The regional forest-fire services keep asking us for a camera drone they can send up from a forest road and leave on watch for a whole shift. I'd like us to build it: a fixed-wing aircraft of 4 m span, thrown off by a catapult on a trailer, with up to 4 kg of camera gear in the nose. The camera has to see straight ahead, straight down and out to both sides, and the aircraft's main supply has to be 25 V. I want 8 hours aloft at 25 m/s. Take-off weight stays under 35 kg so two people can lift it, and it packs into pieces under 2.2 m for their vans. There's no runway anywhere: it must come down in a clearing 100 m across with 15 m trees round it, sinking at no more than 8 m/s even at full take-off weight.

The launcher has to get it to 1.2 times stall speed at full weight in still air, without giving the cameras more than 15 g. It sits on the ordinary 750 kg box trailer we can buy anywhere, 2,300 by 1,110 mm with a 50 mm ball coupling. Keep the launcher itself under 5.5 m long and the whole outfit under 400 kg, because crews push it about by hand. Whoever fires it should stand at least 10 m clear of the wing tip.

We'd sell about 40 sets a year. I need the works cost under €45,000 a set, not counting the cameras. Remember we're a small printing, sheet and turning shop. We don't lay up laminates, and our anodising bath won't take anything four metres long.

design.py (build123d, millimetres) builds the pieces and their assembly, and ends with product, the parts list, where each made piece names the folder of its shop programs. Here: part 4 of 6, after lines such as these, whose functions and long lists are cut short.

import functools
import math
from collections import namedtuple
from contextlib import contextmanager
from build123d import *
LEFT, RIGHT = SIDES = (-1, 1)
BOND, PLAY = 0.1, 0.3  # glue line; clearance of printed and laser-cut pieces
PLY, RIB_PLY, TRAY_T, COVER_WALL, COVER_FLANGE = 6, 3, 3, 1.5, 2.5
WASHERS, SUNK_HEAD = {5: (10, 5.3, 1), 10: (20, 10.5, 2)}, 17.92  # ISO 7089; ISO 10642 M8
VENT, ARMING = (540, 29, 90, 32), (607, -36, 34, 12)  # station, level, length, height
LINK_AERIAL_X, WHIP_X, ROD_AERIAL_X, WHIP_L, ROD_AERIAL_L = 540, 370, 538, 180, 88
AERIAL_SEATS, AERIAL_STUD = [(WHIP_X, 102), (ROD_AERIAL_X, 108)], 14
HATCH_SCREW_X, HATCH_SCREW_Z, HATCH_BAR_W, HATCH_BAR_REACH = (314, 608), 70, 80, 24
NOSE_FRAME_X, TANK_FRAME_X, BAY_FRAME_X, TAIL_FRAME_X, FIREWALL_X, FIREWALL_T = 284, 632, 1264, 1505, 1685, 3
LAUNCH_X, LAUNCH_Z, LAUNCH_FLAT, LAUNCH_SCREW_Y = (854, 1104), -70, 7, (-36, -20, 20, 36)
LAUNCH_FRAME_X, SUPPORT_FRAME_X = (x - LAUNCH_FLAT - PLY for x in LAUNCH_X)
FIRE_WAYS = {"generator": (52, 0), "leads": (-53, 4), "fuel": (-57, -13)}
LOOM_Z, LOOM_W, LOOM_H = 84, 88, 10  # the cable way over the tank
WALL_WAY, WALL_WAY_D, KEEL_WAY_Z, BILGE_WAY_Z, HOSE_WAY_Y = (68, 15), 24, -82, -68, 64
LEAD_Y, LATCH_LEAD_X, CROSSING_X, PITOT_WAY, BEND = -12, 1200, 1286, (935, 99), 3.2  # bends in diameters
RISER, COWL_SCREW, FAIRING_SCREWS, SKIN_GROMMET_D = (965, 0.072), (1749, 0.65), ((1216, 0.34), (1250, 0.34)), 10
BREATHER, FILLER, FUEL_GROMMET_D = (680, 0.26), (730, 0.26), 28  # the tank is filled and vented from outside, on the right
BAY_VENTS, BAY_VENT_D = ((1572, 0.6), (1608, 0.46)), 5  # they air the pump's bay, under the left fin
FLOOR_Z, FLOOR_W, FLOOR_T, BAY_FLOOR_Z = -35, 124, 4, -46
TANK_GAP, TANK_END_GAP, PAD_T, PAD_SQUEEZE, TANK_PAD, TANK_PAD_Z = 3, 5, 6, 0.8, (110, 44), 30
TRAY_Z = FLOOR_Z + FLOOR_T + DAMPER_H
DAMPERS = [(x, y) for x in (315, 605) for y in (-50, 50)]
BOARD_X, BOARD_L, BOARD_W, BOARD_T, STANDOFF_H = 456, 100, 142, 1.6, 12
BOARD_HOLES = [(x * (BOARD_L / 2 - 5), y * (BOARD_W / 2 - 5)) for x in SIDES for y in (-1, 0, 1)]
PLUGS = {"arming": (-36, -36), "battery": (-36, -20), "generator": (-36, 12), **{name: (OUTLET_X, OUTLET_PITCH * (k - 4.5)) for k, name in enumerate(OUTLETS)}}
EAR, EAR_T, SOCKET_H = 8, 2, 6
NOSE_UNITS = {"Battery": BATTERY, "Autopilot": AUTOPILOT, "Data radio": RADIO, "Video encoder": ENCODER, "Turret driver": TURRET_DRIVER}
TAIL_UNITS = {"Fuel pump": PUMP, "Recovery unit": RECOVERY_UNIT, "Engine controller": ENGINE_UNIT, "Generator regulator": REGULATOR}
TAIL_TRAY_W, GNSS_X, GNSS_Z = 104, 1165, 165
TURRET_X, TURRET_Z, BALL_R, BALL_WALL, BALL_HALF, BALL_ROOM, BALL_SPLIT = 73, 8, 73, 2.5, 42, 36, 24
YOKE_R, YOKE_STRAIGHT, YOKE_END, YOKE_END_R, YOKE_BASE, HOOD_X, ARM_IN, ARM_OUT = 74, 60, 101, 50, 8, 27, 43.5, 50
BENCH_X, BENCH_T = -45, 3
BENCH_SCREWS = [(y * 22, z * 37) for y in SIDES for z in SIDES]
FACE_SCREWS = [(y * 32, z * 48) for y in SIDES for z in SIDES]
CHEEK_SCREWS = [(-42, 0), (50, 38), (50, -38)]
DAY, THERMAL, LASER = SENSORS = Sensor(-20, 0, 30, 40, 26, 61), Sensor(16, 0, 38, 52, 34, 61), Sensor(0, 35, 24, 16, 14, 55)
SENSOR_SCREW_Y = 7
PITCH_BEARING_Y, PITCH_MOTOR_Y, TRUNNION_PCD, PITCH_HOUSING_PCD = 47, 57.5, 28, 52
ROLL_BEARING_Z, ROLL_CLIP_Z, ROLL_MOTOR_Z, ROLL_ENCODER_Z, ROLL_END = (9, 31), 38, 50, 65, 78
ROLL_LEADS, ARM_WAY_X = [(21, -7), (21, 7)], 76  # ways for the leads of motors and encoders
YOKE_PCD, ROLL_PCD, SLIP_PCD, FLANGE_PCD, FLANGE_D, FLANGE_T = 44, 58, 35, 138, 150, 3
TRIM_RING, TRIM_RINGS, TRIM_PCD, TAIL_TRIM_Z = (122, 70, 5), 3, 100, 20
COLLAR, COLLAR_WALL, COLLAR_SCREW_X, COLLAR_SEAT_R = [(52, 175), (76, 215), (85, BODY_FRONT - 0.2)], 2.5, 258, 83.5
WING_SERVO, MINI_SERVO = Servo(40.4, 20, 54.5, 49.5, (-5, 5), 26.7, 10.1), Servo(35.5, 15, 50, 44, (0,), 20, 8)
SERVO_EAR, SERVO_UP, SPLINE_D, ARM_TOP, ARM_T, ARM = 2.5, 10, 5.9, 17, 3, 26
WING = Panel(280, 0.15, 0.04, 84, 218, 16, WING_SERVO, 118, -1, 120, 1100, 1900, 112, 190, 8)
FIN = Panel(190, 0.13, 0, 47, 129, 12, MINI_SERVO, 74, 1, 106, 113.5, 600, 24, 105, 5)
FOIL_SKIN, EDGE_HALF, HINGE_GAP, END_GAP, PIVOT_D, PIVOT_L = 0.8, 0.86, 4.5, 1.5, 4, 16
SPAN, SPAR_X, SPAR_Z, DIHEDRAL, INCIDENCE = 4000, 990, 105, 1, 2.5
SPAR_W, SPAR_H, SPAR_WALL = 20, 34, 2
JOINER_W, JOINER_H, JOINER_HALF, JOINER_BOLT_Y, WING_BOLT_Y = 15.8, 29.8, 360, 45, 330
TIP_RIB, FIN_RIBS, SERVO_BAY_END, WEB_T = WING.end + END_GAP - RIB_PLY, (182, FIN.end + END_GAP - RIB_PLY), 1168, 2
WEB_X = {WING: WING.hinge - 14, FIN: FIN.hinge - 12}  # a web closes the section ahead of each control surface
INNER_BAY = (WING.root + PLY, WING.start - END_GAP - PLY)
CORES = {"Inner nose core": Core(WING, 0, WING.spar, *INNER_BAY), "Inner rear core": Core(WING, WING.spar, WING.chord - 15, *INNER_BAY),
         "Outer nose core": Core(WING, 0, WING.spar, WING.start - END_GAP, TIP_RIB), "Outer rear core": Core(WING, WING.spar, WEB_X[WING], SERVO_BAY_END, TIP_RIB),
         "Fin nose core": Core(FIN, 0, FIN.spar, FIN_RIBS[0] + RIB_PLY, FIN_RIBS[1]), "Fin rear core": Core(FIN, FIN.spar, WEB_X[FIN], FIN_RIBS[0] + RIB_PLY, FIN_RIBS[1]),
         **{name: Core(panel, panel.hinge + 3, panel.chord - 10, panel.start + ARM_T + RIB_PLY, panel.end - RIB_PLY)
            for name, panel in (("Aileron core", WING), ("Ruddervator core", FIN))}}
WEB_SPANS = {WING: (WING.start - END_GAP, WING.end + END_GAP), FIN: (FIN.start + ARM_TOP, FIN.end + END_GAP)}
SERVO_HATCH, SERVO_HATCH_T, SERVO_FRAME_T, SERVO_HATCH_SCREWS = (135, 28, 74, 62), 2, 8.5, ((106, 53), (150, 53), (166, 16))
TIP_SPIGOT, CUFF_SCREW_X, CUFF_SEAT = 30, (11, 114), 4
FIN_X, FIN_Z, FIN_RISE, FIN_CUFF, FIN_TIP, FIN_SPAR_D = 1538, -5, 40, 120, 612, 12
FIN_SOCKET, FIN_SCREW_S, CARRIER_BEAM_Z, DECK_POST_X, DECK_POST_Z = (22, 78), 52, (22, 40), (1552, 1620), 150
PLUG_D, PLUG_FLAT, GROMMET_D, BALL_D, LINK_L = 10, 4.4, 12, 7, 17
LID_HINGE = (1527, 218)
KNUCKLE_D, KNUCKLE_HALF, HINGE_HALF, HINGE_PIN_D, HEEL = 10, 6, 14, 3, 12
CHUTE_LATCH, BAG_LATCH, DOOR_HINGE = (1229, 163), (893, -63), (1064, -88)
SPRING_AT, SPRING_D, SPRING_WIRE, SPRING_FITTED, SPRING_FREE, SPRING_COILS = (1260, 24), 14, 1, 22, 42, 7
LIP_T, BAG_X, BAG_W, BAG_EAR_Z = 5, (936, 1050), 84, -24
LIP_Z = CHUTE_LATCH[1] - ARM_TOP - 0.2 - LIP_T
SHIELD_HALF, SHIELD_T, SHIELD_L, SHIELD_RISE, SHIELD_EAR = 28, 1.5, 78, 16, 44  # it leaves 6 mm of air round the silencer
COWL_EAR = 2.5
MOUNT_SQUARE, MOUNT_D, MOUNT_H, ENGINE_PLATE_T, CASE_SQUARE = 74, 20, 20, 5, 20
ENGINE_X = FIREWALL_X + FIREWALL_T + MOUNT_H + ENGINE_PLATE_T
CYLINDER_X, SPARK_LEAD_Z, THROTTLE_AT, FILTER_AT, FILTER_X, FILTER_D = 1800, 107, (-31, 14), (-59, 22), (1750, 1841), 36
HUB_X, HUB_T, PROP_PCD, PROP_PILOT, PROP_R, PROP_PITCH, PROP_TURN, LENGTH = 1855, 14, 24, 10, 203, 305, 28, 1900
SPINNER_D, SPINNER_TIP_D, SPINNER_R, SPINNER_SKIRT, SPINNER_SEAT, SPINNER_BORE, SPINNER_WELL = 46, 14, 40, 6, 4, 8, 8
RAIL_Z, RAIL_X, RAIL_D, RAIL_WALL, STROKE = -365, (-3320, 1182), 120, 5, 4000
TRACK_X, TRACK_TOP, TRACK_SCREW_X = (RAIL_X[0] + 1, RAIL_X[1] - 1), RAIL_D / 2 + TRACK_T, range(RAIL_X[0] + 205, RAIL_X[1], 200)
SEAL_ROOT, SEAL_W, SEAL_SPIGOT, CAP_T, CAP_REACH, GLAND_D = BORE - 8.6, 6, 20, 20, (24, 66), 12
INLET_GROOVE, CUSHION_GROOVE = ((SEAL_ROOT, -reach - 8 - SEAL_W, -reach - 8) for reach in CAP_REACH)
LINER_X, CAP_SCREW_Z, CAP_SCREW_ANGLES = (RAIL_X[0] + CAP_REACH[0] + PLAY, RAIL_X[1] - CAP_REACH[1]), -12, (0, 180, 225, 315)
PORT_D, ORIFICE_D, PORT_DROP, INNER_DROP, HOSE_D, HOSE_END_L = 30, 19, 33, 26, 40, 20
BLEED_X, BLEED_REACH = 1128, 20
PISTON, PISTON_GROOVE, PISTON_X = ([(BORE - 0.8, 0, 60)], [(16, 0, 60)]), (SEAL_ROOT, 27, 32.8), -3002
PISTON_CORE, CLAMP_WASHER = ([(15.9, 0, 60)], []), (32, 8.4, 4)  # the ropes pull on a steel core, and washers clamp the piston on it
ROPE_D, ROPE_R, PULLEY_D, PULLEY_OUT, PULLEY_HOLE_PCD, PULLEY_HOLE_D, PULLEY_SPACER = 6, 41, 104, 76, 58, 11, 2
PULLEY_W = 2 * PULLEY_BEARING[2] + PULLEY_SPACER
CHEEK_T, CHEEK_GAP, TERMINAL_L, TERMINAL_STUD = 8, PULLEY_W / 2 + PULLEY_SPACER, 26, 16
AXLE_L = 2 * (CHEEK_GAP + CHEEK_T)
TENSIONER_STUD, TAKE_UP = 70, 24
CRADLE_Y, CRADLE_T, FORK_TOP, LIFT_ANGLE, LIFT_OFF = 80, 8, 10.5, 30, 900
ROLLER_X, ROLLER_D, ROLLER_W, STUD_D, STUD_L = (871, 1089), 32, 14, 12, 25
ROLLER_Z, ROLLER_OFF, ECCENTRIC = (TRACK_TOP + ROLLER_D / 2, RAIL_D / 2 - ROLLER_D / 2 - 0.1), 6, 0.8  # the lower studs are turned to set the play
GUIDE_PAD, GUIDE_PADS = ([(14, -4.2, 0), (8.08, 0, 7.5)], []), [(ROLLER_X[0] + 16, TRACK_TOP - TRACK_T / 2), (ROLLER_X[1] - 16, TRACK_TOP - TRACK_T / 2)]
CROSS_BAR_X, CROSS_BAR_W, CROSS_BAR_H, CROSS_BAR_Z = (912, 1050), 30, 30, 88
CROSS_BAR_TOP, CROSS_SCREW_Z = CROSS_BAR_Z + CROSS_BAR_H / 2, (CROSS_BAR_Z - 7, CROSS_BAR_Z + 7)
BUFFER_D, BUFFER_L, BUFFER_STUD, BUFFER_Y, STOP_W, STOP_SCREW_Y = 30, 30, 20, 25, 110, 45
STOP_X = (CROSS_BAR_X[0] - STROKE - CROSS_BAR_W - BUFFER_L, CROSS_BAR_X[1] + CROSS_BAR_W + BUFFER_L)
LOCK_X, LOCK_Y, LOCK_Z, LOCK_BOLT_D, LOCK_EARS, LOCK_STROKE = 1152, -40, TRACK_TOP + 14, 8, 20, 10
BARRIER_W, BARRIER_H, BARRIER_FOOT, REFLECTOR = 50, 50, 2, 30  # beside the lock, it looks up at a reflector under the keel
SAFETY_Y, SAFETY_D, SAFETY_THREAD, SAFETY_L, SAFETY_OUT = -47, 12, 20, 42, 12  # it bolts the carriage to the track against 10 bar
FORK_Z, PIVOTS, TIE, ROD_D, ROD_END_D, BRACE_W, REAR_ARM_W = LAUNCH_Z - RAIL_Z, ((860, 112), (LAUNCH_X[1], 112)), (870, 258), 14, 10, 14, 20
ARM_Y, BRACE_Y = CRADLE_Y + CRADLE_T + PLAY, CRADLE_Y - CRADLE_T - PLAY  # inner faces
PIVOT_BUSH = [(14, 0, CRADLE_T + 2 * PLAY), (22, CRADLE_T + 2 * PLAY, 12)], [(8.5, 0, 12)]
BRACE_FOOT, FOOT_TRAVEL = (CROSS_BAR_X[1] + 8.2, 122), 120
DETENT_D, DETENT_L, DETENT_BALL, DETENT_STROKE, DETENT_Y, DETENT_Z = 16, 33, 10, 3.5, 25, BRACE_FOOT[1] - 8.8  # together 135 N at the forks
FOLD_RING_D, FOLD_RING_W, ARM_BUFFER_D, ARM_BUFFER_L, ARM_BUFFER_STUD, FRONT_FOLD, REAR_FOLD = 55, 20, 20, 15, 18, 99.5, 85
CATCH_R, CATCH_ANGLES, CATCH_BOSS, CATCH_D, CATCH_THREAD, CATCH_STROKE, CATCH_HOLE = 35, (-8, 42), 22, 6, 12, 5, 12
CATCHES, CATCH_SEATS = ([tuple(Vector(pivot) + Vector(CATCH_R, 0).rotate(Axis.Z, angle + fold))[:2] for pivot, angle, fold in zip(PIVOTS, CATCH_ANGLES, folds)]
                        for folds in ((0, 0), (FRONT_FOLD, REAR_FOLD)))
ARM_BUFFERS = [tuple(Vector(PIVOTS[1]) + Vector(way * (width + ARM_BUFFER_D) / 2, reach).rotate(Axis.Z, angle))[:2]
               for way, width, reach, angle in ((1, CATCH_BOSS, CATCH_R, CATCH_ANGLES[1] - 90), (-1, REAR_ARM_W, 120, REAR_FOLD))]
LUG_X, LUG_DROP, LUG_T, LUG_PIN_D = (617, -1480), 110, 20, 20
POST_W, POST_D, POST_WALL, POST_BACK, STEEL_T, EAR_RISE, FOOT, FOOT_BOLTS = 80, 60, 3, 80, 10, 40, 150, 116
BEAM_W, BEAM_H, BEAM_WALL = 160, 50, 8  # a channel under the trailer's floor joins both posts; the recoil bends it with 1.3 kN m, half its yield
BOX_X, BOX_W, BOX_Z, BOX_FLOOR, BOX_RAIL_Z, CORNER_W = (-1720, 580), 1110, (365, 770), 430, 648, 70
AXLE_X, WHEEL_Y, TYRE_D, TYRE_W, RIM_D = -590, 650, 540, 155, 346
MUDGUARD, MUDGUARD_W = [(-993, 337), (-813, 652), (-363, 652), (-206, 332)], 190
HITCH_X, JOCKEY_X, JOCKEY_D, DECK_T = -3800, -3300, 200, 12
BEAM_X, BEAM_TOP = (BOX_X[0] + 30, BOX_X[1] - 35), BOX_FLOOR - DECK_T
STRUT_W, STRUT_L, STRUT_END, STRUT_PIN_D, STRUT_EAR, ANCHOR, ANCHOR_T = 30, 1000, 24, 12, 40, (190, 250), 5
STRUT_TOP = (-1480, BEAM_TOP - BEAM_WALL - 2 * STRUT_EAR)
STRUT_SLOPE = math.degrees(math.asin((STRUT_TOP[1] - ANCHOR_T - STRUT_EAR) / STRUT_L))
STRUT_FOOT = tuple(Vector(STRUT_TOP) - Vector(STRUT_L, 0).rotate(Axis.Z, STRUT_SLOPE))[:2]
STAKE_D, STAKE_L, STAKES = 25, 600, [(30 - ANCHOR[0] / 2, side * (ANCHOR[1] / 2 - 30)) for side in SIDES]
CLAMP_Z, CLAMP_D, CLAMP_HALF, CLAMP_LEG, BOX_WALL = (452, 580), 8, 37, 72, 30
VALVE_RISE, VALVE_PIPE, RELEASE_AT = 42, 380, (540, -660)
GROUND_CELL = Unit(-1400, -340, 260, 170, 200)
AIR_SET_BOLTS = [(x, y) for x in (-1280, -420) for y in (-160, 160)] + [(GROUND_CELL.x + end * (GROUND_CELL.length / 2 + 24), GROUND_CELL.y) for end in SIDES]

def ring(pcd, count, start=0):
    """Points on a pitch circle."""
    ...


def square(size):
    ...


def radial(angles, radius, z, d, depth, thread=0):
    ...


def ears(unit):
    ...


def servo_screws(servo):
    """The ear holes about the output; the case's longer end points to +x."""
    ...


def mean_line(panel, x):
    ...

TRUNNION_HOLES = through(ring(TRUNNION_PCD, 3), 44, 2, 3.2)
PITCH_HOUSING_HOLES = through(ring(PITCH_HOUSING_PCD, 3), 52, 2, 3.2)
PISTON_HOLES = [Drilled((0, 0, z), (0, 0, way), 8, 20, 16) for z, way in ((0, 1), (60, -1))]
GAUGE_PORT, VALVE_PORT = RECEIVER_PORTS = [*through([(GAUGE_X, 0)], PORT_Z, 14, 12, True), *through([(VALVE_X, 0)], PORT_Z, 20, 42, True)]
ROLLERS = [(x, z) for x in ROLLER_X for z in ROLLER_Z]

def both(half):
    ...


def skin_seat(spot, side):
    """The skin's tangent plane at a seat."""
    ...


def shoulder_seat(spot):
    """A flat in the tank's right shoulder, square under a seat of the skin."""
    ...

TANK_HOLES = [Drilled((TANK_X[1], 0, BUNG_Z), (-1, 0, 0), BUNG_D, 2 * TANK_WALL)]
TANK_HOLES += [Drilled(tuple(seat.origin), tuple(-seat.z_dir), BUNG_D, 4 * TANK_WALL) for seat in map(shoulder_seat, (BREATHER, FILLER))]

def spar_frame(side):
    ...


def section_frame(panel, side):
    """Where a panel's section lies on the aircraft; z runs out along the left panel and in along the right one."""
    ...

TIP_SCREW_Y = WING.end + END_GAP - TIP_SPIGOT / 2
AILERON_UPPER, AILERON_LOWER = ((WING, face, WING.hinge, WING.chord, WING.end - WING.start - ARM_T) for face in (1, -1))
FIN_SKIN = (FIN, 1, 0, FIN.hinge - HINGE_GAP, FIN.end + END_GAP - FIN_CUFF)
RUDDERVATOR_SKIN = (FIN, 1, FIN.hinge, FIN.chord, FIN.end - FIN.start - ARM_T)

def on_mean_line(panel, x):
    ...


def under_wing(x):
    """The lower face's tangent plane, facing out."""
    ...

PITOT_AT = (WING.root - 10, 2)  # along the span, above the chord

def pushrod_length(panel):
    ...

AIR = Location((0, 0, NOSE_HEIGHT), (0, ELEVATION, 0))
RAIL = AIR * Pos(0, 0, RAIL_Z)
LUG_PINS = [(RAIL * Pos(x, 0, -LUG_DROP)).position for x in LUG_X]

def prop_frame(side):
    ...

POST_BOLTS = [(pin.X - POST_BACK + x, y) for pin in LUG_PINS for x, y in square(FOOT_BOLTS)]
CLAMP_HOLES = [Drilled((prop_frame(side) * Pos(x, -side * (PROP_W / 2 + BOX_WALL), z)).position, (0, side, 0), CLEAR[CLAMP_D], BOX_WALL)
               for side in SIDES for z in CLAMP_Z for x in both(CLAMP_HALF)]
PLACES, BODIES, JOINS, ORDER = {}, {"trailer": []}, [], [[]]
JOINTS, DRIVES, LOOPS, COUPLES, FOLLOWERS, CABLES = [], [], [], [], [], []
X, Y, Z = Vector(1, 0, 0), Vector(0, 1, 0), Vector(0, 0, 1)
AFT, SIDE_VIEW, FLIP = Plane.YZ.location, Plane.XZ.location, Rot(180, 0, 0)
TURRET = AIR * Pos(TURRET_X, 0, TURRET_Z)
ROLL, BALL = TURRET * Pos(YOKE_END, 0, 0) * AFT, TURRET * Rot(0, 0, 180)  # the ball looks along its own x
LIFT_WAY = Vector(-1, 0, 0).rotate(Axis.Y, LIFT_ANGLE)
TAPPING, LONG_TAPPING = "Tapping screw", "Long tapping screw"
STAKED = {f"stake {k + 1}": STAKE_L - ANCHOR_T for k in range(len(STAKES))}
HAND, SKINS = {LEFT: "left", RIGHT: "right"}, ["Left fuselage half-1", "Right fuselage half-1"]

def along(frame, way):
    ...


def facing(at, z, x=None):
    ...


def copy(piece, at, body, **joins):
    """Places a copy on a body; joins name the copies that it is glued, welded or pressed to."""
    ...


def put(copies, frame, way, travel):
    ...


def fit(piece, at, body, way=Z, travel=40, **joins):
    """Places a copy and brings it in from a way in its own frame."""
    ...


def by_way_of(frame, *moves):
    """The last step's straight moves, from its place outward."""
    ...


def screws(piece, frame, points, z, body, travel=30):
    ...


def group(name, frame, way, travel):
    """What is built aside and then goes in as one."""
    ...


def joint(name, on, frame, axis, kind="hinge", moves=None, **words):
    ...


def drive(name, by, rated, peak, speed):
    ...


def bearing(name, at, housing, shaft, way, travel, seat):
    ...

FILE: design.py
def set_up_trailer():
    ground, (_, rear), half = Location(), BOX_X, BOX_W / 2
    parts = [("Trailer box", ground), ("Trailer floor", ground), ("Tailgate", ground), ("Jockey wheel", facing((JOCKEY_X, 0, JOCKEY_D / 2), Y))]
    for side in SIDES:
        wheel, arch = facing((AXLE_X, side * WHEEL_Y, TYRE_D / 2), Y * side), Pos(0, side * (half + MUDGUARD_W / 2), 0)
        parts += [("Rim", wheel), ("Tyre", wheel), ("Mudguard", arch), ("Mud flap", arch), ("Reflector", facing((470, side * (half - 18), 606), Y * side, X)),
                  ("Marker lamp", facing((480, side * half, 345), Y * side, Z)), ("Reflector", facing((rear - 8, side * 330, 610), X, Z)),
                  ("Tail lamp", facing((rear - 14, side * 400, 325), X, Y))]
    put([copy(piece, at, "trailer") for piece, at in parts], ground, Z, 0)
    for side in SIDES:
        fit("Trailer prop", prop_frame(side), "trailer", Y * side, 300)
        for z in CLAMP_Z:
            fit("Prop clamp", prop_frame(side) * Pos(0, 0, z) * Rot(0, 0, 90 - side * 90), "trailer", Y, 120)
    for hole in CLAMP_HOLES:
        fit("Lock nut M8", facing(hole.at, -Vector(hole.along)), "trailer")
    fit("Launcher battery", Pos(*GROUND_CELL[:2], BOX_FLOOR), "trailer", travel=400)
    with group("air set", ground, Z, 400):
        fit("Air receiver", ground, "trailer")
        for piece, port in zip(("Pressure gauge", "Launch valve"), RECEIVER_PORTS):
            fit(piece, Pos(port.at), "trailer")
    screws("Bolt M10x45", ground, AIR_SET_BOLTS, BOX_FLOOR + STEEL_T, "trailer", 60)
    under = Pos(0, 0, BEAM_TOP) * FLIP
    for fastener, z in (("Washer M10", 0), ("Lock nut M10", WASHERS[10][2])):
        screws(fastener, under, [(x, -y) for x, y in AIR_SET_BOLTS], z, "trailer")
    with group("base beam", ground, -Z, 55):  # MIG fillet welds
        beam = fit("Base beam", under, "trailer")
        fit("Beam ear", Pos(STRUT_TOP[0], -STRUT_W / 2, STRUT_TOP[1]) * SIDE_VIEW * Rot(0, 0, 180), "trailer", Y, 80, weld=beam)
    by_way_of(ground, Z * -55, X * -60 - Y * 200, X * -2300)
    for piece, pin in zip(("Pedestal post", "Strut post"), LUG_PINS):
        base = Pos(pin.X - POST_BACK, 0, BOX_FLOOR)
        with group(piece.lower(), ground, Z, 400):  # MIG fillet welds
            foot = fit("Post foot", base, "trailer")
            tube = fit(piece, base * Pos(0, 0, STEEL_T), "trailer", weld=foot)
            head = fit("Post head", Pos(pin.X - POST_BACK, 0, pin.Z - EAR_RISE - STEEL_T), "trailer", weld=tube)
            for y in (-LUG_T / 2 - BOND, LUG_T / 2 + BOND + STEEL_T):
                fit("Post ear", Pos(pin.X, y, pin.Z) * SIDE_VIEW, "trailer", Y, 80, weld=head)
        screws("Bolt M10x45", base, square(FOOT_BOLTS), STEEL_T, "trailer", 60)
    screws("Lock nut M10", under, POST_BOLTS, BEAM_WALL, "trailer")


def stake_down():
    top, foot = (Pos(x, 0, z) * SIDE_VIEW for x, z in (STRUT_TOP, STRUT_FOOT))
    ground = Pos(STRUT_FOOT[0], 0, 0)
    fit("Recoil strut", foot * Rot(0, 0, STRUT_SLOPE), "trailer", -Z - X, 25)
    by_way_of(Location(), Y * 10, X * -400 + Z * -5)
    with group("anchor", ground, -Y, 200):  # MIG fillet welds
        plate = fit("Anchor plate", ground, "trailer")
        fit("Anchor ear", foot * Pos(0, 0, STRUT_W / 2), "trailer", Y, weld=plate)
    for pin in (top, foot):
        fit("Bolt M12x60", pin * Pos(0, 0, STRUT_W / 2 + STEEL_T), "trailer", travel=80)
        fit("Lock nut M12", pin * FLIP * Pos(0, 0, STRUT_W / 2), "trailer")
    for name, spot in zip(STAKED, STAKES):
        fit("Ground stake", ground * Pos(spot), name)
        joint(name, "trailer", ground * Pos(spot), -Z, "slide", range=[0, STAKED[name]], comes_out=True, holds_by="hand")


def beside(spot, y):
    """On the carriage at a point of its side view, facing outward."""
    return RAIL * facing((spot[0], y, spot[1]), Y * math.copysign(1, y))


def cradle_plane(inner):
    """For a plate of the cradle, by its inner face."""
    return RAIL * Pos(0, inner + CRADLE_T * (inner > 0), 0) * SIDE_VIEW


def build_cradle_side(side):
    with group(HAND[side] + " cradle side", RAIL, Y * side, 60):
        plate = fit("Cradle side", cradle_plane(side * CRADLE_Y), "carriage")
        for spot in GUIDE_PADS:
            fit("Guide pad", beside(spot, side * CRADLE_Y), "carriage", -Z, press=plate)
        for spot in ARM_BUFFERS:
            fit("Arm buffer", beside(spot, side * (CRADLE_Y + CRADLE_T)), "carriage")
            fit("Lock nut M6", beside(spot, side * CRADLE_Y) * FLIP, "carriage")
        for count, (x, z) in enumerate(ROLLERS, 1 + len(ROLLERS) * (side == RIGHT)):
            at, roller = RAIL * facing((x, side * CRADLE_Y, z), Y * side, X), f"roller {count}"
            stud, wheel, centre = ("Roller stud", "Roller", at) if z > TRACK_TOP else ("Eccentric stud", "Eccentric roller", at * Pos(ECCENTRIC, 0))
            put([copy(stud, at, "carriage"), copy(wheel, centre, roller)], at, -Z, 40)
            fit("Lock nut M12x1.5", at * Pos(0, 0, CRADLE_T), "carriage")
            joint(roller, "carriage", centre, Z)


def build_braces():
    tie = fit("Tie rod", beside(TIE, 0), "front arms")
    for side in SIDES:
        fit("Fold buffer", beside(TIE, side * (BRACE_Y - PLAY - FOLD_RING_W)), "front arms", travel=60, press=tie)
        fit("Cradle brace", cradle_plane(side * BRACE_Y), "braces", Z * -side)
        fit("Brace bush", beside(TIE, side * BRACE_Y), "braces")
        if side == LEFT:
            fit("Foot rod", beside(BRACE_FOOT, 0), "braces")


def fit_arms(side):
    for piece, pivot, spot, body in zip(("Front arm", "Rear arm"), PIVOTS, CATCHES, ("front arms", HAND[side] + " rear arm")):
        seat = beside(pivot, side * (CRADLE_Y + CRADLE_T))
        fit(piece, cradle_plane(side * ARM_Y), body, Z * -side)
        fit("Pivot bush", seat, "carriage")
        fit("Button screw M8x20", seat * Pos(0, 0, PIVOT_BUSH[0][-1][2]), "carriage")
        if piece == "Rear arm":
            joint(body, "carriage", seat, Z * -side, range=[0, REAR_FOLD], after={"lift off": LIFT_OFF})
        at, catch = beside(spot, side * (ARM_Y + CRADLE_T)), f"{HAND[side]} {piece.lower()} catch"
        _, pin = put([copy("Catch sleeve", at, body), copy("Catch pin", at, catch)], at, Z, 40)
        joint(catch, body, at, -Z, "slide", range=[0, CATCH_STROKE])
        FOLLOWERS.append({"joint": catch, "between": [pin, f"Cradle side-{SIDES.index(side) + 1}"], "toward": 1})
    fit("Button screw M8x20", beside(TIE, side * (ARM_Y + CRADLE_T)), "front arms")
    at, detent = RAIL * Pos(CROSS_BAR_X[1], side * DETENT_Y, DETENT_Z), HAND[side] + " detent"
    _, ball = put([copy("Plunger sleeve", at, "carriage"), copy("Plunger ball", at, detent)], at, -Z, 60)
    joint(detent, "carriage", at, -Z, "slide", range=[0, DETENT_STROKE])
    FOLLOWERS.append({"joint": detent, "between": [ball, "Foot rod-1"], "toward": -1})


def build_carriage():
    joint("front arms", "carriage", beside(PIVOTS[0], 0), -Z, range=[0, FRONT_FOLD], after={"lift off": LIFT_OFF}, holds_by=["Plunger ball-1", "Foot rod-1"])
    joint("braces", "front arms", beside(TIE, 0), -Z)
    LOOPS.append({"between": ["carriage", "braces"], "type": "slot", "at": tuple(beside(BRACE_FOOT, 0).position), "axis": tuple(Y), "along": along(RAIL, X)})
    for side in SIDES:
        build_cradle_side(side)
        if side == LEFT:
            put([copy(piece, RAIL * Pos(x, 0, 0), "carriage") for piece, x in zip(("Front cross bar", "Rear cross bar"), CROSS_BAR_X)], RAIL, Y, 40)
            with group("braces", RAIL, Y, 200):
                build_braces()
        put([copy("Screw M6x20", beside((x, z), side * (CRADLE_Y + CRADLE_T)), "carriage") for x in CROSS_BAR_X for z in CROSS_SCREW_Z], RAIL, Y * side, 40)
    for x, end in zip(CROSS_BAR_X, SIDES):
        face = RAIL * facing((x + end * CROSS_BAR_W / 2, 0, 2 * ROPE_R), X * end)
        with group(("front" if end < 0 else "rear") + " tensioner", face, Z, 80):
            fit("Rope tensioner", face * Pos(0, 0, TAKE_UP), "carriage")
            fit("Nut M8", face, "carriage", -Z, 60)
        fit("Lock nut M8", face * FLIP * Pos(0, 0, CROSS_BAR_W), "carriage")
    for side in SIDES:
        fit_arms(side)


def build_rail():
    joint("launch", "trailer", RAIL * Pos(ROLLER_X[0], 0, TRACK_TOP), -X, "slide", "carriage", range=[0, STROKE],
          after={"carriage lock": LOCK_STROKE, "safety pin": SAFETY_OUT})
    with group("rail weldment", RAIL, Z, 0):  # TIG fillet welds
        tube = fit("Rail tube", RAIL, "trailer")
        for x in LUG_X:
            fit("Rail lug", RAIL * Pos(x, LUG_T / 2, -LUG_DROP) * SIDE_VIEW, "trailer", -Y, weld=tube)
    fit("Track", RAIL, "trailer")
    screws("Sunk screw M8x16", RAIL, [(x, 0) for x in TRACK_SCREW_X], TRACK_TOP, "trailer")
    liner = fit("Cylinder liner", RAIL, "trailer", X, RAIL_X[1] - RAIL_X[0], glue="Cushion cap-1")  # retaining compound keeps its ports in line
    at = RAIL * Pos(PISTON_X, 0, 0) * AFT
    with group("piston", at, -Z, 400):
        piston = fit("Piston", at, "piston")
        fit("Piston seal", at * Pos(0, 0, sum(PISTON_GROOVE[1:]) / 2), "piston")
        fit("Piston core", at, "piston", travel=80)
        for hole in PISTON_HOLES:
            face = at * facing(hole.at, -Vector(hole.along))
            fit("Clamp washer", face, "piston")
            fit("Rope terminal", face * Pos(0, 0, CLAMP_WASHER[2]), "piston")
    joint("piston", "trailer", at, Z, "slide", range=[0, STROKE])
    COUPLES.append({"follows": "piston", "drive": "launch", "ratio": 1, "cable": True})  # the front rope drives, the rear one brakes
    drive("launch", [liner, piston], 3500, 4400, 22400)  # mean as far as the ports, and peak: 4.7 and 5.8 bar on the 100 bore
    with group("carriage", RAIL, X, 400):
        build_carriage()
    for x, end, name in zip(STOP_X, SIDES, ("front buffers", "rear buffers")):
        stop = RAIL * Pos(x, 0, 0)
        with group(name, stop, X * end, 200):
            fit("Stop block", stop, "trailer")
            for y in both(BUFFER_Y):
                fit("Buffer", stop * facing((-end * CROSS_BAR_W / 2, y, CROSS_BAR_Z), X * -end), "trailer")
        screws("Screw M8x40", stop, [(0, y) for y in both(STOP_SCREW_Y)], TRACK_TOP + CROSS_BAR_H, "trailer", 60)
    lock = RAIL * Pos(LOCK_X, LOCK_Y, LOCK_Z)
    drive("carriage lock", put([copy("Lock solenoid", lock, "trailer"), copy("Lock bolt", lock, "carriage lock")], lock, Y, 20), 25, 45, 200)
    by_way_of(lock, Y * 24, Z * 80)
    screws("Screw M4x10", lock, [(x, 0) for x in both(LOCK_EARS)], -12, "trailer")
    barrier = RAIL * Pos(LOCK_X, -LOCK_Y, TRACK_TOP)
    fit("Light barrier", barrier, "trailer", travel=80)
    screws("Screw M4x10", barrier, [(x, 0) for x in both(LOCK_EARS)], BARRIER_FOOT, "trailer")
    joint("carriage lock", "trailer", lock, Y, "slide", range=[0, LOCK_STROKE])
    at = RAIL * Pos(CROSS_BAR_X[0], SAFETY_Y, CROSS_BAR_TOP)
    unit = put([copy("Safety sleeve", at, "carriage"), copy("Safety pin", at, "safety pin")], at, Z, 60)
    joint("safety pin", "carriage", at, Z, "slide", range=[0, SAFETY_OUT], holds_by=unit)
    for x, turned, name, piece, reach, groove in zip(RAIL_X, (180, 0), ("front pulley", "rear pulley"), ("Inlet cap", "Cushion cap"), CAP_REACH, (INLET_GROOVE, CUSHION_GROOVE)):
        end = RAIL * Pos(x, 0, 0) * Rot(0, 0, turned)
        axle = end * Pos(PULLEY_OUT, 0, ROPE_R) * SIDE_VIEW
        with group(name + " head", end, X, 120):
            cap = fit(piece, end * AFT, "trailer")
            if piece == "Inlet cap":
                fit("Hose nipple", end * AFT * Pos(0, -PORT_DROP, CAP_T), "trailer", weld=cap)
            for z in (CHEEK_GAP, -CHEEK_GAP - CHEEK_T):
                fit("Pulley cheek", axle * Pos(0, 0, z), "trailer", X, 90, weld=cap)  # TIG fillet welds
            fit("O-ring", end * AFT * Pos(0, 0, sum(groove[1:]) / 2), "trailer", -Z)
            fit("Rope gland", end * AFT * Pos(0, 0, -reach - SEAL_SPIGOT), "trailer", -Z, press=cap)
            with group(name, axle, X, 90):
                wheel = fit("Pulley", axle, name)
                bearing("Pulley bearing", axle * FLIP * Pos(0, 0, PULLEY_SPACER / 2), name, "trailer", Z, 20, wheel)
                fit("Pulley spacer", axle * Pos(0, 0, -PULLEY_SPACER / 2), "trailer")
                bearing("Pulley bearing", axle * Pos(0, 0, PULLEY_SPACER / 2), name, "trailer", Z, 20, wheel)
            put([copy("Pulley spacer", face * Pos(0, 0, PULLEY_W / 2), "trailer") for face in (axle, axle * FLIP)], axle, X, 70)
            fit("Pulley axle", axle * Pos(0, 0, AXLE_L / 2), "trailer", travel=100)
            fit("Clamp washer", axle * FLIP * Pos(0, 0, AXLE_L / 2), "trailer")
            fit("Button screw M8x16", axle * FLIP * Pos(0, 0, AXLE_L / 2 + CLAMP_WASHER[2]), "trailer")
        for angle in CAP_SCREW_ANGLES:
            fit("Button screw M8x16", end * facing((CAP_SCREW_Z, *polar(RAIL_D / 2, angle)), (0, *polar(1, angle))), "trailer")
        joint(name, "trailer", RAIL * Pos(x + math.copysign(PULLEY_OUT, x), 0, ROPE_R), -Y)  # the rope turns it
    fit("Cushion valve", RAIL * Pos(BLEED_X, 0, -RAIL_D / 2) * FLIP, "trailer")


def station(x):
    return AIR * Pos(x, 0, 0) * AFT


def mount_units(units, tray):
    for name, unit in units.items():
        fit(name, tray * Pos(unit.x, unit.y, TRAY_T), "airframe", travel=80)
        screws("Screw M3x6", tray, ears(unit), TRAY_T + EAR_T, "airframe")


def latch(name, x, z):
    at = AIR * facing((x, 0, z), -Z, Y)
    drive(name, put([copy("Mini servo", at, "airframe"), copy("Mini servo arm", AIR * facing((x, 0, z), -Z, X), name)], at, Z, 130), 1, 1.8, 300)
    screws(LONG_TAPPING, at, servo_screws(MINI_SERVO), SERVO_EAR, "airframe")
    joint(name, "airframe", at, Z, range=[0, 90])


def build_centre_section():
    tank = fit("Fuel tank", AIR, "airframe")
    with group("airbag bay", AIR, -Z, 100):
        bay = fit("Airbag bay", AIR, "airframe", glue=SKINS)
        latch("airbag latch", *BAG_LATCH)
        fit("Airbag", AIR, "airframe", -Z, 100)
        screws(TAPPING, AIR * Pos(sum(BAG_X) / 2, 0, BAG_EAR_Z) * FLIP, [(0, y) for y in both(BAG_W / 2 + 5)], EAR_T, "airframe")
        fit("Airbag door", AIR, "airbag door", -Z)
        by_way_of(AIR, X * -6 - Z * 2, Z * -40)
        ORDER[-1][-1]["aside"] = {"Mini servo arm-1": along(AIR, X * -18)}  # the latch is turned open
        hinge = AIR * Pos(DOOR_HINGE[0], HINGE_HALF, DOOR_HINGE[1]) * SIDE_VIEW
        fit("Lid pin", hinge, "airframe", travel=80, glue=bay)
    joint("airbag door", "airframe", hinge, Z, range=[0, 90], after={"airbag latch": 90, "lift off": LIFT_OFF},
          holds_by=["Mini servo arm-1", "Airbag door-1"])
    for piece, x, bar_x, end in zip(("Launch frame", "Support frame"), (LAUNCH_FRAME_X, SUPPORT_FRAME_X), LAUNCH_X, SIDES):
        with group(piece.lower(), AIR, X * end, 260):
            frame = fit(piece, station(x), "airframe", glue=SKINS + [bay] * (end > 0))
            fit("Tank band", station(x), "airframe", glue=frame)
            fit("Launch bar", AIR * facing((bar_x, 0, LAUNCH_Z), Y, -X), "airframe", -X)
            for fastener, z in (("Washer M5", 0), ("Screw M5x20", WASHERS[5][2])):
                screws(fastener, AIR * facing((x, 0, LAUNCH_Z), -X, Y), [(y, 0) for y in LAUNCH_SCREW_Y], z, "airframe")
    fit("Thrust saddle", AIR, "airframe", -Z, glue=["Launch frame-1", *SKINS])
    at = station(SPAR_X - JOINER_W / 2) * Pos(0, SPAR_Z)
    with group("wing joiner", AIR, Z, 120):
        fit("Wing joiner", at, "airframe")
        fit("Main frame", station(SPAR_X - JOINER_W / 2 - PLY), "airframe", -Z, glue=SKINS)
        fit("Main frame", station(SPAR_X + JOINER_W / 2), "airframe", glue=SKINS)
        screws("Screw M6x35", at, [(y, 0) for y in both(JOINER_BOLT_Y)], JOINER_W + PLY, "airframe", 40)
        screws("Lock nut M6", at * FLIP, [(y, 0) for y in both(JOINER_BOLT_Y)], PLY, "airframe")
    fit("Tank bung", AIR * facing(TANK_HOLES[0].at, X), "airframe", press=tank)  # its own nut swells it behind the wall
    for piece, x, pad, end in zip(("Tank frame", "Bay frame"), (TANK_FRAME_X, BAY_FRAME_X), (PLY, -PAD_T), SIDES):
        with group(piece.lower(), AIR, X * end, 40):
            frame = fit(piece, station(x), "airframe", glue=SKINS)
            fit("Tank pad", station(x + pad), "airframe", Z * -end, glue=frame)

def build_avionics():
    floor, tray = AIR * Pos(0, 0, FLOOR_Z), AIR * Pos(0, 0, TRAY_Z)
    fit("Avionics floor", floor, "airframe", glue=["Nose frame-1", "Tank frame-1"])
    screws("Tray damper", floor, DAMPERS, FLOOR_T, "airframe")
    screws("Lock nut M4", floor * FLIP, DAMPERS, 0, "airframe")
    fit("Avionics tray", tray, "airframe")
    screws("Lock nut M4", tray, DAMPERS, TRAY_T, "airframe")
    mount_units(NOSE_UNITS, tray)
    board = tray * Pos(BOARD_X, 0, TRAY_T + STANDOFF_H)
    screws("Standoff", board, BOARD_HOLES, -STANDOFF_H, "airframe")
    fit("Power board", board, "airframe", travel=70)
    screws("Screw M3x6", board, BOARD_HOLES, BOARD_T, "airframe")


def build_skeleton():
    """Floors and frames are plugged together from the tank outward."""
    build_centre_section()
    with group("avionics", AIR, -X, 40):
        build_avionics()
    fit("Nose frame", station(NOSE_FRAME_X), "airframe", -Z, glue=SKINS)
    fit("Parachute floor", AIR * Pos(0, 0, BAY_FLOOR_Z), "airframe", X, glue=["Bay frame-1", "Tail frame-1"])
    fit("Tail frame", station(TAIL_FRAME_X), "airframe", glue=SKINS)
    with group("engine tray", AIR, X, 40):
        fit("Engine tray", AIR * Pos(0, 0, BAY_FLOOR_Z), "airframe", glue=["Tail frame-1", "Firewall-1"])
        mount_units(TAIL_UNITS, AIR * Pos(0, 0, BAY_FLOOR_Z))
    with group("firewall", AIR, X, 40):
        wall = fit("Firewall", station(FIREWALL_X), "airframe", glue=SKINS)
        screws("Engine mount", station(FIREWALL_X), square(MOUNT_SQUARE), FIREWALL_T, "airframe")
        screws("Button screw M6x8", station(FIREWALL_X) * FLIP, square(MOUNT_SQUARE), 0, "airframe")
        for spot in FIRE_WAYS.values():
            fit("Firewall grommet", station(FIREWALL_X) * Pos(*spot, FIREWALL_T), "airframe", press=wall)
        fit("Firewall ring", AIR, "airframe", -X, glue=[wall, *SKINS])


def build_fuselage():
    fit("Right fuselage half", AIR, "airframe")
    fit("Right longeron", AIR, "airframe", -Y, 120, glue=SKINS[1])
    for piece, way in (("Spine strap", -Z), ("Front keel strap", Z), ("Rear keel strap", Z)):
        fit(piece, AIR, "airframe", way, glue=SKINS)
        by_way_of(AIR, way * 10, Y * -40)
    fit("Skin grommet", AIR * skin_seat(RISER, RIGHT).location, "airframe", press=SKINS[1])
    with group("skeleton", AIR * spar_frame(RIGHT), Z, 400):
        build_skeleton()
    for piece, spot in (("Vent bung", BREATHER), ("Filler bung", FILLER)):
        fit(piece, AIR * shoulder_seat(spot).location, "airframe", press="Fuel tank-1")
        fit("Fuel grommet", AIR * skin_seat(spot, RIGHT).offset(-PLAY).location, "airframe", press=SKINS[1])
    fit("Nose ring", AIR * Pos(0, 0, TURRET_Z) * AFT, "airframe", -X, 200, glue=SKINS)
    for x, turned, frame in ((NOSE_FRAME_X + PLY, 0, "Nose frame-1"), (TANK_FRAME_X, 180, "Tank frame-1")):
        at = AIR * Pos(x, 0, HATCH_SCREW_Z) * Rot(0, 0, turned)
        with group("bar on the " + frame[:-2].lower(), AIR, -Y, 200):
            bar = fit("Hatch bar", at, "airframe", glue=frame)
            for side in SIDES:
                fit("Insert M3", at * facing((HATCH_BAR_REACH, side * HATCH_BAR_W / 2, 0), Y * side), "airframe", press=bar)  # all inserts are melted in
    with group("fin carrier", AIR, -Y, 200):
        carrier = fit("Fin carrier", AIR, "airframe", glue="Tail frame-1")
        for x in DECK_POST_X:
            fit("Insert M3", AIR * Pos(x, 0, DECK_POST_Z), "airframe", press=carrier)
        for side in SIDES:
            fit("Insert M4", AIR * section_frame(FIN, side) * facing((FIN.spar, -15, -side * FIN_SCREW_S), -Y), "airframe", press=carrier)
    with group("left side", AIR * spar_frame(LEFT), Z, 400):
        fit("Left fuselage half", AIR, "airframe", glue=SKINS[1])
        fit("Left longeron", AIR, "airframe", Y, 120, glue=SKINS[0])
    for spot in BAY_VENTS:
        fit("Vent grommet", AIR * skin_seat(spot, LEFT).location, "airframe", press=SKINS[0])
    fit("Side vent", AIR, "airframe", -Y, glue=SKINS[0])
    fit("Keel reflector", AIR, "airframe", -Z, glue=SKINS[1])
    socket = fit("Arming socket", AIR, "airframe", -Y, glue=SKINS[0])
    fit("Arming plug", AIR * Pos(ARMING[0], -86, ARMING[1]), "airframe", -Y, press=socket)  # the sprung contacts of its lead hold it
    with group("blister", AIR, -Z, 60):
        blister = fit("Belly blister", AIR, "airframe", glue=SKINS)
        fit("Link aerial", AIR * Pos(LINK_AERIAL_X, 0, -134), "airframe", travel=60, glue=blister)
    with group("hatch", AIR, Z, 80):
        fit("Hatch", AIR, "airframe")
        for piece, (x, z) in zip(("Whip aerial", "Rod aerial"), AERIAL_SEATS):
            at = AIR * Pos(x, 0, z)
            put([copy(name, at, "airframe") for name in [piece] + ["Whip coil"] * (x == WHIP_X)], at, Z, 30)
            fit("Lock nut M6", at * Pos(0, 0, -6) * FLIP, "airframe")
    for side in SIDES:
        put([copy("Screw M3x16", AIR * facing((x, side * (HATCH_BAR_W / 2 + 12), HATCH_SCREW_Z), Y * side), "airframe") for x in HATCH_SCREW_X], AIR, Y * side, 60)


def build_engine():
    plate, throttle = station(ENGINE_X - ENGINE_PLATE_T), AIR * facing((ENGINE_X, *THROTTLE_AT), X, -Z)
    crank = AIR * Rot(PROP_TURN, 0, 0)
    for side, skin in zip(SIDES, SKINS):
        for spot in (COWL_SCREW, *FAIRING_SCREWS):
            fit("Rivet nut", AIR * skin_seat(spot, side).location, "airframe", crimp=skin)
    with group("power unit", AIR, X, 120):
        fit("Engine plate", plate, "airframe")
        servo = put([copy("Throttle servo", throttle, "airframe"), copy("Throttle servo output", throttle, "throttle")], throttle, Z, 40)
        screws("Screw M3x6", throttle, servo_screws(MINI_SERVO), SERVO_EAR, "airframe")
        put([*(copy(piece, AIR, "airframe") for piece in ("Engine", "Silencer", "Air filter")),
             copy("Generator stator", AIR * AFT, "airframe"), copy("Crankshaft", crank, "propeller"),
             copy("Generator rotor", crank * AFT, "propeller"), copy("Throttle spindle", AIR * Pos(0, *THROTTLE_AT), "throttle", press=servo[1])],
            AIR, X, 40)  # the spindle sits on the servo's spline
        screws("Screw M4x12", plate * FLIP, square(CASE_SQUARE), 0, "airframe")
    fit("Silencer shield", AIR, "airframe", -Z, 80)
    screws("Button screw M6x12", plate, [spot for spot in square(MOUNT_SQUARE) if spot[1] < 0], ENGINE_PLATE_T + SHIELD_T, "airframe", 170)
    screws("Button screw M6x10", plate, [spot for spot in square(MOUNT_SQUARE) if spot[1] > 0], ENGINE_PLATE_T, "airframe")
    by_way_of(AIR, X * 40, Y * 3, X * 130)  # past the exhaust pipe
    cowl = fit("Cowl", AIR, "airframe", X, 280)
    by_way_of(AIR, X * 78, Z * -15, X * 210)
    for side in SIDES:
        fit("Button screw M3x8", AIR * skin_seat(COWL_SCREW, side).offset(COWL_EAR).location, "airframe")
    fit("Cooling outlet", AIR, "airframe", X, 60, glue=cowl)
    hub = crank * Pos(HUB_X, 0, 0) * AFT
    fit("Propeller", hub, "propeller")
    fit("Spinner", hub * Pos(0, 0, HUB_T), "propeller")
    screws("Screw M4x25", hub, ring(PROP_PCD, 4), HUB_T + SPINNER_SEAT, "propeller", 60)
    joint("propeller", "airframe", hub, Z)
    drive("propeller", ["Engine-1", "Crankshaft-1"], 2.4, 2.8, 48000)
    joint("throttle", "airframe", throttle, Z, range=[0, 80])
    drive("throttle", servo, 0.3, 0.6, 300)


def build_roll_drive():
    housing = fit("Roll housing", ROLL, "airframe")
    bearing("Roll bearing", ROLL * Pos(0, 0, ROLL_BEARING_Z[0]), "airframe", "turret roll", Z, 80, housing)
    fit("Roll spacer", ROLL, "airframe", travel=80)
    fit("Shaft spacer", ROLL, "turret roll", travel=80)
    bearing("Roll bearing", ROLL * Pos(0, 0, ROLL_BEARING_Z[1]), "airframe", "turret roll", Z, 60, housing)
    fit("Bore circlip", ROLL * Pos(0, 0, ROLL_CLIP_Z), "airframe", travel=50, snap=housing)
    shaft = fit("Roll shaft", ROLL, "turret roll", -Z, 80, press=["Roll bearing inner ring-1", "Roll bearing inner ring-2"])
    fit("Shaft circlip", ROLL * Pos(0, 0, ROLL_CLIP_Z), "turret roll", travel=50, snap=shaft)
    at = ROLL * Pos(0, 0, ROLL_MOTOR_Z)
    drive("turret roll", put([copy("Roll stator", at, "airframe", glue=housing), copy("Roll rotor", at, "turret roll", glue=shaft)], at, Z, 40), 0.25, 0.7, 120)
    at = ROLL * Pos(0, 0, ROLL_ENCODER_Z)
    put([copy("Roll encoder reader", at, "airframe", glue=housing), copy("Roll encoder ring", at, "turret roll", glue=shaft)], at, Z, 30)
    flange = ROLL * Pos(0, 0, ROLL_END)
    plate = fit("Turret flange", flange, "airframe")
    for x, y in ROLL_LEADS:
        fit("Flange grommet", flange * Pos(x, y, FLANGE_T), "airframe", press=plate)
    screws("Screw M4x10", flange, ring(ROLL_PCD, 4, 45), FLANGE_T, "airframe")
    at = flange * Pos(0, 0, FLANGE_T)
    put([copy("Slip ring", at, "airframe"), copy("Slip ring rotor", at, "turret roll", glue=shaft)], at, Z, 30)
    screws("Screw M3x6", at, ring(SLIP_PCD, 3, 60), 3, "airframe")
    for k in range(TRIM_RINGS):
        fit("Trim ring", at * Pos(0, 0, k * TRIM_RING[2]), "airframe")
    screws("Screw M4x25", flange * FLIP, ring(TRIM_PCD, 3), 0, "airframe")
    screws("Lock nut M4", at, ring(TRIM_PCD, 3), TRIM_RINGS * TRIM_RING[2], "airframe")


def fit_turret():
    with group("turret", AIR, -X, 60):
        build_turret()
    flange = ROLL * Pos(0, 0, ROLL_END) * FLIP
    for spot in ring(FLANGE_PCD, 6):
        fit("Screw M4x10", flange * Pos(spot), "airframe")
        by_way_of(flange, Z * 20, Vector(spot))
    nose = AIR * Pos(0, 0, TURRET_Z) * AFT
    for turned in (0, 180):
        fit("Collar", nose * Rot(0, 0, turned), "airframe", X, 100)
    for hole in radial(range(45, 360, 90), COLLAR_SEAT_R, COLLAR_SCREW_X, 3, 0):
        fit("Button screw M3x8", nose * facing(hole.at, -Vector(hole.along)), "airframe")


def build_turret():
    joint("turret roll", "airframe", ROLL, Z, range=[-170, 170])
    joint("turret pitch", "turret roll", TURRET, Y, range=[-90, 30])
    build_roll_drive()
    fit("Yoke", TURRET, "turret roll", -X)
    screws("Screw M4x14", ROLL * FLIP, ring(YOKE_PCD, 4, 45), YOKE_BASE, "turret roll")
    with group("ball", TURRET, -X, 140):
        fit("Ball shell", BALL, "turret pitch")
        bench = BALL * Pos(BENCH_X, 0, 0) * AFT
        with group("optical bench", bench, Z, 90):
            fit("Optical bench", bench, "turret pitch")
            for piece, sensor in zip(("Day camera", "Thermal camera", "Laser"), SENSORS):
                fit(piece, bench * Pos(sensor.y, sensor.z, BENCH_T), "turret pitch", travel=110)
                screws("Button screw M3x8", bench * Pos(sensor.y, sensor.z) * FLIP, [(y, 0) for y in both(SENSOR_SCREW_Y)], 0, "turret pitch")
        screws(LONG_TAPPING, bench, BENCH_SCREWS, BENCH_T, "turret pitch")
        face = fit("Ball face", BALL, "turret pitch", X, 60)
        screws(TAPPING, BALL * AFT, FACE_SCREWS, BALL_SPLIT + 2, "turret pitch")
        for piece, sensor in zip(("Day window", "Thermal window", "Laser window"), SENSORS):
            fit(piece, BALL * AFT * Pos(sensor.y, sensor.z, sensor.seat), "turret pitch", glue=face)
    for side in SIDES:
        axis = TURRET * Rot(-side * 90, 0, 0)
        trunnion = fit("Trunnion", axis, "turret pitch")
        screws(TAPPING, axis, ring(TRUNNION_PCD, 3), TRUNNION_HOLES[0].at[2], "turret pitch")
        with group(HAND[side] + " pitch housing", axis, Z, 40):
            housing = fit("Pitch housing", axis, "turret roll")
            _, inner = bearing("Pitch bearing", axis * Pos(0, 0, PITCH_BEARING_Y), "turret roll", "turret pitch", -Z, 20, housing)
        JOINS.append([inner, trunnion, "press"])
        screws(TAPPING, axis, ring(PITCH_HOUSING_PCD, 3), PITCH_HOUSING_HOLES[0].at[2], "turret roll")
        at, (fixed, moving) = axis * Pos(0, 0, PITCH_MOTOR_Y), ("Pitch stator", "Pitch rotor") if side == RIGHT else ("Pitch encoder reader", "Pitch encoder ring")
        put([copy(fixed, at, "turret roll", glue=housing), copy(moving, at, "turret pitch", glue=trunnion)], at, Z, 30)
        fit("Cheek cap", TURRET * Rot(90 - side * 90, 0, 0), "turret roll", Y)
        screws(TAPPING, axis, CHEEK_SCREWS, ARM_OUT + 2, "turret roll")
    drive("turret pitch", ["Pitch stator-1", "Pitch rotor-1"], 0.1, 0.28, 120)


class Span:
    """Places along one wing or fin."""

    def __init__(self, panel, side):
        self.panel, self.frame, self.out = panel, AIR * section_frame(panel, side), Z * -side
        self.hand, self.surface = "Left" if side == LEFT else "Right", "Aileron" if panel is WING else "Ruddervator"
        self.name = f"{self.hand} {self.surface}".lower()

    def slab(self, start, length):
        """For a piece drawn in the section that reaches from start outward."""
        return self.frame * Pos(0, 0, min(self.out.Z * start, self.out.Z * (start + length)))

    def point(self, x, span, up=0.0, way=1, toward=X):
        """On the mean line or above it, with z outward (1) or inward (-1)."""
        return self.frame * facing((x, mean_line(self.panel, x) + up, self.out.Z * span), self.out * way, toward)


def fit_servo(at, piece, screw, rated, peak):
    panel, seat = at.panel, at.panel.start + ARM_TOP
    case, arm = (at.point(panel.servo_x, seat, way=-1, toward=way) for way in (X, Y * panel.horn))
    drive(at.name, put([copy(piece, case, "airframe"), copy(piece + " arm", arm, at.name + " servo")], case, Z, 40), rated, peak, 300)
    screws(screw, case, servo_screws(panel.servo), SERVO_EAR, "airframe")


def fit_core(at, name, body, way, glue):
    core = CORES[name]
    return fit(name, at.slab(core.start, core.end - core.start), body, way, core.rear - core.front + 10, glue=glue)


def fit_web(at, piece, glue):
    middle = (*on_mean_line(at.panel, WEB_X[at.panel] + WEB_T), at.out.Z * sum(WEB_SPANS[at.panel]) / 2)
    return fit(piece, at.frame * facing(middle, -X, Z), "airframe", Y, glue=glue)


def fit_surface(at, skins, throw):
    panel, name, length = at.panel, at.name, at.panel.end - at.panel.start
    with group(name, at.frame, at.out, length + 20):
        tube = fit(at.surface + " tube", at.point(panel.hinge, panel.start), name)
        spots = (panel.start + ARM_T, panel.end - RIB_PLY)
        fit(at.surface + " horn", at.slab(panel.start, ARM_T), name, -at.out, glue=tube)
        ribs = put([copy(at.surface + " rib", at.slab(spot, RIB_PLY), name, glue=tube) for spot in spots], at.frame, X, 20)
        inside = [*ribs, fit_core(at, at.surface + " core", name, X, tube)]
        for piece, place, way in skins:  # the second is also bonded to the first, along the trailing edge
            inside += put([copy(piece, place, name, glue=inside)], at.frame, way, 40)
        for span, way in ((panel.start, 1), (panel.end, -1)):
            fit(at.surface + " bush", at.point(panel.hinge, span, way=way), name, -Z, press=tube)
    joint(name, "airframe", at.point(panel.hinge, panel.start), Z, range=[-throw, throw])


def fit_linkage(at):
    """Arm, pushrod and horn form a parallelogram."""
    panel, name = at.panel, at.name
    span, up, push = panel.start + ARM_T + BALL_D / 2, panel.horn * ARM, name + " pushrod"
    run = Vector(on_mean_line(panel, panel.hinge)) - Vector(on_mean_line(panel, panel.servo_x))
    ends = [(at.point(panel.servo_x, span, up, toward=run), name + " servo"), (at.point(panel.hinge, span, up, toward=-run), name)]
    with group(push, at.frame, Y * panel.horn, 30):
        fit(at.surface + " pushrod", ends[0][0] * Pos((run.length + pushrod_length(panel)) / 2, 0, 0) * AFT, push)
        for end, body in ends:
            fit("Nut M3", end * Pos(LINK_L, 0, 0) * AFT, push, -Z, 20)
            put([copy("Link socket", end, push), copy("Link ball", end, body)], end, -X, 20)
    put([copy("Screw M3x10", end * Pos(0, 0, BALL_D / 2), body) for end, body in ends], at.frame, at.out, 15)
    joint(name + " servo", "airframe", at.point(panel.servo_x, panel.start + ARM_TOP - SERVO_UP), Z)
    joint(push, name + " servo", ends[0][0], Z)
    LOOPS.append({"between": [push, name], "at": tuple(ends[1][0].position), "axis": along(at.frame, Z)})


def fit_fairing(at, kind):
    with group(f"{at.hand.lower()} {kind} fairing", at.frame, at.out, 340):
        fairing = fit(f"{at.hand} {kind} fairing", AIR, "airframe", glue=at.hand + " fuselage half-1")
        fit("Root socket", at.point(at.panel.plug, at.panel.root), "airframe", glue=fairing)
    return fairing


def build_fin(side):
    at = Span(FIN, side)
    fit_fairing(at, "fin")
    with group(at.hand.lower() + " fin", at.frame, at.out, 120):
        spar = fit("Fin spar", at.point(FIN.spar, 0), "airframe")
        with group(at.name + " servo", at.frame, at.out, FIN.end):
            ribs = [fit("Fin servo rib", at.slab(FIN.start + ARM_TOP, TRAY_T), "airframe", glue=spar)]
            fit("Rib grommet", at.point(FIN.plug, FIN.start + ARM_TOP + TRAY_T), "airframe", press=ribs[0])
            fit_servo(at, "Mini servo", "Screw M3x6", 1, 1.8)
        cuff = fit(at.hand + " fin cuff", at.slab(FIN.root, 0), "airframe", -at.out, 120)  # with it off, servo and ruddervator come out
        put([copy("Screw M3x25", at.point(x, FIN.root + CUFF_SEAT, way=-1), "airframe") for x in CUFF_SCREW_X], at.frame, -at.out, 40)
        fit("Root plug", at.point(FIN.plug, FIN.root), "airframe", -Z, glue=cuff)
        fit("Fin dowel", at.point(FIN.dowel, FIN.root - 8), "airframe", -Z, glue=cuff)
        fit("Pivot pin", at.point(FIN.hinge, FIN.root), "airframe", glue=cuff)
        ribs += [fit("Fin rib", at.slab(span, RIB_PLY), "airframe", at.out, FIN_TIP - span, glue=spar) for span in FIN_RIBS]
        ribs += [fit_core(at, name, "airframe", way, spar) for name, way in (("Fin nose core", -X), ("Fin rear core", X))]
        ribs.append(fit_web(at, "Fin web", ribs[-1]))
        strips = [[(at.slab(start, strip[-1]), Y), (at.slab(start, strip[-1]) * Pos(0, 0, strip[-1]) * FLIP, -Y)]
                  for start, strip in ((FIN_CUFF, FIN_SKIN), (FIN.start + ARM_T, RUDDERVATOR_SKIN))]
        for place, _ in strips[0]:
            ribs.append(fit("Fin skin", place, "airframe", Y, glue=ribs))
        fit_surface(at, [("Ruddervator skin", *strip) for strip in strips[1]], 25)
        with group(at.hand.lower() + " fin tip", at.frame, at.out, 40):
            tip = fit("Fin tip", at.point(0, FIN.end + END_GAP), "airframe", glue=spar)
            fit("Pivot pin", at.point(FIN.hinge, FIN.end + END_GAP + PLY, way=-1), "airframe", glue=tip)
        fit_linkage(at)
    fit("Screw M4x25", at.frame * facing((FIN.spar, 10, -side * FIN_SCREW_S), Y), "airframe")


def build_wing(side):
    at, beam = Span(WING, side), AIR * spar_frame(side) * Rot(0, 90 + side * 90, 0)
    fairing = fit_fairing(at, "wing")
    if side == RIGHT:
        fit("Pitot tube", at.frame * facing((0, PITOT_AT[1], -PITOT_AT[0]), -X), "airframe", glue=fairing)
    with group(at.hand.lower() + " wing", at.frame, at.out, 260):
        spar = fit("Wing spar", beam, "airframe")
        ribs = [fit("Root rib", at.slab(WING.root, PLY), "airframe", -at.out, glue=spar)]
        fit("Root plug", at.point(WING.plug, WING.root), "airframe", -Z, glue=ribs[0])
        fit("Wing dowel", at.point(WING.dowel, WING.root - 14), "airframe", -Z, glue=ribs[0])
        ribs.append(fit("Hinge rib", at.slab(INNER_BAY[1], PLY), "airframe", at.out, SPAN / 2 - INNER_BAY[1], glue=spar))
        fit("Pivot pin", at.point(WING.hinge, INNER_BAY[1]), "airframe", glue=ribs[1])
        ribs.append(fit("Outer rib", at.slab(TIP_RIB, RIB_PLY), "airframe", at.out, glue=spar))
        ribs += [fit_core(at, f"{bay} {edge} core", "airframe", way, spar) for bay in ("Inner", "Outer") for edge, way in (("nose", -X), ("rear", X))]
        ribs.append(fit_web(at, "Wing web", ribs[-1]))
        lower = fit(at.hand + " lower skin", at.slab(WING.root, 0), "airframe", -Y, glue=ribs)
        fit(at.hand + " servo frame", at.slab(WING.start, 0), "airframe", Y, 60, glue=[lower, ribs[1]])
        fit(at.hand + " upper skin", at.slab(WING.root, 0), "airframe", Y, glue=[lower, *ribs])
        with group(at.name + " servo", at.frame, -Y, 60):
            fit(at.hand + " servo hatch", at.slab(WING.start, 0), "airframe")
            fit_servo(at, "Wing servo", LONG_TAPPING, 1.5, 3.2)
        for x, span in SERVO_HATCH_SCREWS:
            fit(TAPPING, at.slab(WING.start + span, 0) * under_wing(x).location, "airframe")
        strip = at.slab(WING.start + ARM_T, AILERON_UPPER[-1])
        fit_surface(at, [("Aileron lower skin", strip, -Y), ("Aileron upper skin", strip, Y)], 20)
        with group(at.hand.lower() + " wing tip", at.frame, at.out, 50):
            tip = fit(at.hand + " wing tip", at.slab(WING.end + END_GAP, 0), "airframe")
            fit("Pivot pin", at.point(WING.hinge, WING.end + END_GAP + PLY, way=-1), "airframe", glue=tip)
        fit(LONG_TAPPING, beam * facing((0, -SPAR_H / 2, TIP_SCREW_Y), -Y), "airframe")
        fit_linkage(at)
    fit("Button screw M6x16", beam * facing((0, -SPAR_H / 2, WING_BOLT_Y), -Y), "airframe")


def build_parachute_bay():
    fit("Parachute", AIR, "airframe", travel=260, rests="Parachute floor-1")
    fit("Spring cup", AIR, "airframe", glue=SKINS[1])
    fit("Lid spring", AIR * Pos(*SPRING_AT, LIP_Z - SPRING_FITTED), "airframe")
    deck = fit("Tail deck", AIR, "airframe", travel=400)
    screws("Screw M3x16", AIR, [(x, 0) for x in DECK_POST_X], DECK_POST_Z + 12, "airframe", 80)
    fit("Parachute lid", AIR, "parachute lid", travel=200)
    by_way_of(AIR, Z * 4 - X * 10, Z * 200)
    hinge = AIR * Pos(LID_HINGE[0], HINGE_HALF, LID_HINGE[1]) * SIDE_VIEW
    fit("Lid pin", hinge, "airframe", travel=60, glue=deck)
    with group("spine fairing", AIR, Z, 200):
        fairing = fit("Spine fairing", AIR, "airframe")
        fit("GNSS receiver", AIR * Pos(GNSS_X, 0, GNSS_Z), "airframe", -Z, 130, glue=fairing)
        latch("parachute latch", *CHUTE_LATCH)
    ORDER[-1][-1]["aside"] = {"Parachute lid-1": along(AIR, X * 80 + Z * 120)}  # the lid is swung open
    for seat in (skin_seat(spot, side) for spot in FAIRING_SCREWS for side in SIDES):
        fit("Button screw M3x8", AIR * seat.offset(COWL_EAR).location, "airframe")
    joint("parachute lid", "airframe", hinge, -Z, range=[0, 90], after={"parachute latch": 90}, holds_by=[DRIVES[-1]["by"][1], "Parachute lid-1"])


def put_together():
    set_up_trailer()
    with group("rail", Location(), Z, 200):
        build_rail()
    for pin in LUG_PINS:
        fit("Bolt M20x70", Pos(pin) * SIDE_VIEW * Pos(0, 0, LUG_T / 2 + BOND + STEEL_T), "trailer", travel=80)
        fit("Lock nut M20", Pos(pin) * SIDE_VIEW * FLIP * Pos(0, 0, LUG_T / 2 + BOND + STEEL_T), "trailer")
    stake_down()
    fit("Release switch", Pos(RELEASE_AT), "trailer")
    # The forks guide only its first 10 mm; then the aircraft climbs on steeply over the folded arms
    joint("lift off", "carriage", AIR * Pos(LAUNCH_X[0], 0, LAUNCH_Z), LIFT_WAY, "slide", "airframe", range=[0, LIFT_OFF], comes_out=True)
    with group("aircraft", AIR, LIFT_WAY, LIFT_OFF):
        build_fuselage()
        build_engine()
        for side in SIDES:
            build_fin(side)
        build_parachute_bay()
        fit_turret()
        for side in SIDES:
            build_wing(side)


# ---------------------------------------------------------------- cables, hoses and ropes
# Their ties, hose clamps and service loops are left out

def cable(d, corners, frame=AIR, start="airframe", end=None, radius=None, finish="black rubber"):
    """Straight runs between rounded corners; its last point may lie on another body."""
    points, radius = [(frame * Pos(corner)).position for corner in corners], radius or BEND * d
    runs = [(b - a).normalized() for a, b in zip(points, points[1:])]
    way = [(points[0], runs[0])]
    for corner, before, after in zip(points[1:], runs, runs[1:]):
        half = math.radians(before.get_angle(after)) / 2
        reach, rise = radius * math.tan(half), radius / math.cos(half) - radius
        arc = [(corner - before * reach, before), (corner + (after - before).normalized() * rise, (before + after).normalized()), (corner + after * reach, after)]
        way += [spot for spot in arc[::1 if half > 0.5 else 2] if (spot[0] - way[-1][0]).length > 0.5]
    way.append((points[-1], runs[-1]))
    bodies = [start] * (len(way) - 1) + [end or start]
    CABLES.append({"d": d, "finish": finish, "through": [[body, tuple(at), tuple(run)] for body, (at, run) in zip(bodies, way)]})


def at_board(plug, level=LOOM_Z):
    """From a plug of the power board up to a level."""
    x, y = PLUGS[plug]
    return [(BOARD_X + x, y, TRAY_Z + TRAY_T + STANDOFF_H + BOARD_T), (BOARD_X + x, y, level)]


def at_unit(unit, y, level):
    """From a level down into a unit's row of plugs."""
    tray = TRAY_Z if unit in NOSE_UNITS.values() else BAY_FLOOR_Z
    return [(unit.x, y, level), (unit.x, y, tray + TRAY_T + unit.height + SOCKET_H)]


def past_parachute(lane, place):
    """From the way over the tank down to a wall and through the tail frame, where three cables lie side by side."""
    y, z = math.copysign(WALL_WAY[0] + 4.5 * place, lane), WALL_WAY[1] + 5.5 * place
    return [(CROSSING_X, lane, LOOM_Z), (CROSSING_X, y, z), (TAIL_FRAME_X + 22, y, z)]
